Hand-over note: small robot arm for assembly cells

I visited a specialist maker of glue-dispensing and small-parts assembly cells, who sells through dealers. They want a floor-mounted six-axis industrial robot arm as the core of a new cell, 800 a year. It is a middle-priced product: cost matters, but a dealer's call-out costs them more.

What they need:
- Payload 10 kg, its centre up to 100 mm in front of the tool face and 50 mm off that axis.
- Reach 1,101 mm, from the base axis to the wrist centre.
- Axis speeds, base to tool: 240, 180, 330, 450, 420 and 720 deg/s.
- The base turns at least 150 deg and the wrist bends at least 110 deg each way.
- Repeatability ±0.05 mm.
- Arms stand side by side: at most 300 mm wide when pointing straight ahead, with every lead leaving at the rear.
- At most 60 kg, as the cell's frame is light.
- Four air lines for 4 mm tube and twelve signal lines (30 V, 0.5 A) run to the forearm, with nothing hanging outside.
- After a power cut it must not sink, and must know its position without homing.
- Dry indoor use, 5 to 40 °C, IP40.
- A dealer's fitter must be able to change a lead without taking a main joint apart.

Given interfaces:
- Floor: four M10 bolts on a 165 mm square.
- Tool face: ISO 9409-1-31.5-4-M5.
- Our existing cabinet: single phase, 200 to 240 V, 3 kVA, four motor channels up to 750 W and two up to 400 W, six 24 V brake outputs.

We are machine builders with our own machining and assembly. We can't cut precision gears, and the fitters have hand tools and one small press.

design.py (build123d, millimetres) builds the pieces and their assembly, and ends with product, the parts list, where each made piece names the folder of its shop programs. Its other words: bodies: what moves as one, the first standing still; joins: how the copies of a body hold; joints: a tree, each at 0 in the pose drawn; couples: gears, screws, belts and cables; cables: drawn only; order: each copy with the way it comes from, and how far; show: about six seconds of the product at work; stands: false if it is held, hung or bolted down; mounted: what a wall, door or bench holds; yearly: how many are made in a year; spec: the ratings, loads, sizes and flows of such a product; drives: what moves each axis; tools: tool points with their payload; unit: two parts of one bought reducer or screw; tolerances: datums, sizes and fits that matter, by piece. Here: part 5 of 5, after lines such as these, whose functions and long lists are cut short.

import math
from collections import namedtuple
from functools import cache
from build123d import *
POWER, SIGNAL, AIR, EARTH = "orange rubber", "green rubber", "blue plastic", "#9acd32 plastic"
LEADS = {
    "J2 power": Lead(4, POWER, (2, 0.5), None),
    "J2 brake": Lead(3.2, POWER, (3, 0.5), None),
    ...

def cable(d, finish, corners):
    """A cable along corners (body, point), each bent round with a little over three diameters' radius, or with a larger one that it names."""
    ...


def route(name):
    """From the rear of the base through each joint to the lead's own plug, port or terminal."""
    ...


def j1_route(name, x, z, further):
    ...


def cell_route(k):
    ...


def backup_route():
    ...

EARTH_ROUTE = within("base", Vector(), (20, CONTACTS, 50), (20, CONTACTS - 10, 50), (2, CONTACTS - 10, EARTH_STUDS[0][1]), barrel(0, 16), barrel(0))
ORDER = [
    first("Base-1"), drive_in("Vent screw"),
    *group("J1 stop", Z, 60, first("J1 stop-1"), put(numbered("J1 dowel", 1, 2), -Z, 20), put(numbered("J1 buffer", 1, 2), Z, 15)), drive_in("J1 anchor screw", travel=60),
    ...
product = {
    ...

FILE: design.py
    # Supply. The cabinet (200 to 240 V, one phase, 3 kVA) holds the six drives, the brake outputs and the two-channel stop circuit, which takes
    # the torque off all drives and drops all brakes. It is left out; everything ends at the rear of the base.
    #   Motors, 200 V three-phase, each from its own drive through its power lead (U, V, W and earth):
    #     J1 and J2 4.8 A, 17 A peak, and J3 2.8 A, 10 A peak, in 0.75 mm2; J4 1.5 A, 5.8 A peak, in 0.5 mm2; J5 1.6 A, 5.6 A peak, and J6 1.3 A, 4.7 A peak, in 0.3 mm2.
    #     All leads that pass a joint have thin ETFE insulation and fine strands, for torsion and for bends of 7.5 diameters.
    #   Brakes, 24 V from the cabinet's six outputs: 0.42 A (J1, J2), 0.32 A (J3, J4), 0.25 A (J5, J6). J2 and J3 have brake leads of their own, which keeps their power leads thin;
    #     the others have a pair in their power leads.
    #   Encoders, 5 V 0.15 A each from their drives, through shielded leads of three pairs: supply, serial data and back-up.
    #   Back-up, 3.6 V under 1 mA: four cells, each through a diode on the battery board, then by the two-core lead to the encoder leads at the connector.
    #   User lines, 12 x 30 V 0.5 A, and four air tubes, 5.9 bar, run from the connector plate to the top of the forearm.
    #   Earth, 1.5 mm2, runs from the connector to one screw of the connector plate, and from another on to the shoulder, which holds no motor; every other link has it from its motor's power lead.
    # The cables lie as they do at zero, and twist or bend between the grips on the two sides of each joint. From the base to the elbow they lie in a greased, braided sleeve, which is not drawn
    # They pass through the J1 and J4 belts: a new J1 belt goes over their ends, freed at the connector, and for a J4 belt the forearm's leads are unplugged. The J1 motor comes out through the floor plate.
    "cables": [
        cable(6, POWER, j1_route("J1 power", 40, 52, 24)), cable(4, SIGNAL, j1_route("J1 encoder", 39, 58, 32)),
        *(cable(lead.d, lead.finish, route(name)) for name, lead in LEADS.items()),
        *(cable(1.4, "red plastic", cell_route(k)) for k in range(4)), cable(2.5, "red plastic", backup_route()), cable(3, EARTH, EARTH_ROUTE),
    ],
    "order": ORDER,
    "show": [
        {"move": {"J1": -55, "J2": -42, "J3": -8, "J5": -40}, "seconds": 1.2},
        {"move": {"J2": -58, "J3": -2, "J5": -30, "J6": 90}, "seconds": 0.7},
        {"move": {"J1": 0, "J2": -5, "J3": 35, "J4": 100, "J5": 60, "J6": -180}, "seconds": 1.3},
        {"move": {"J1": 120, "J2": -40, "J3": -15, "J4": 0, "J5": -35, "J6": 180}, "seconds": 1.4},
        {"move": {"J2": -55, "J3": -8, "J5": -27}, "seconds": 0.6},
        {"move": {"J1": 0, "J2": 0, "J3": 0, "J5": 0, "J6": 0}, "seconds": 1.3},
    ],
    "stands": False,
    "mounted": ["Base-1"],
    "spec": {"grams": 52000, "ip": 40, "size": [260, 823, 1054], "mates": [["Base-1", "holes 165"], ["Tool flange-1", "PCD 31.5"]]},
}
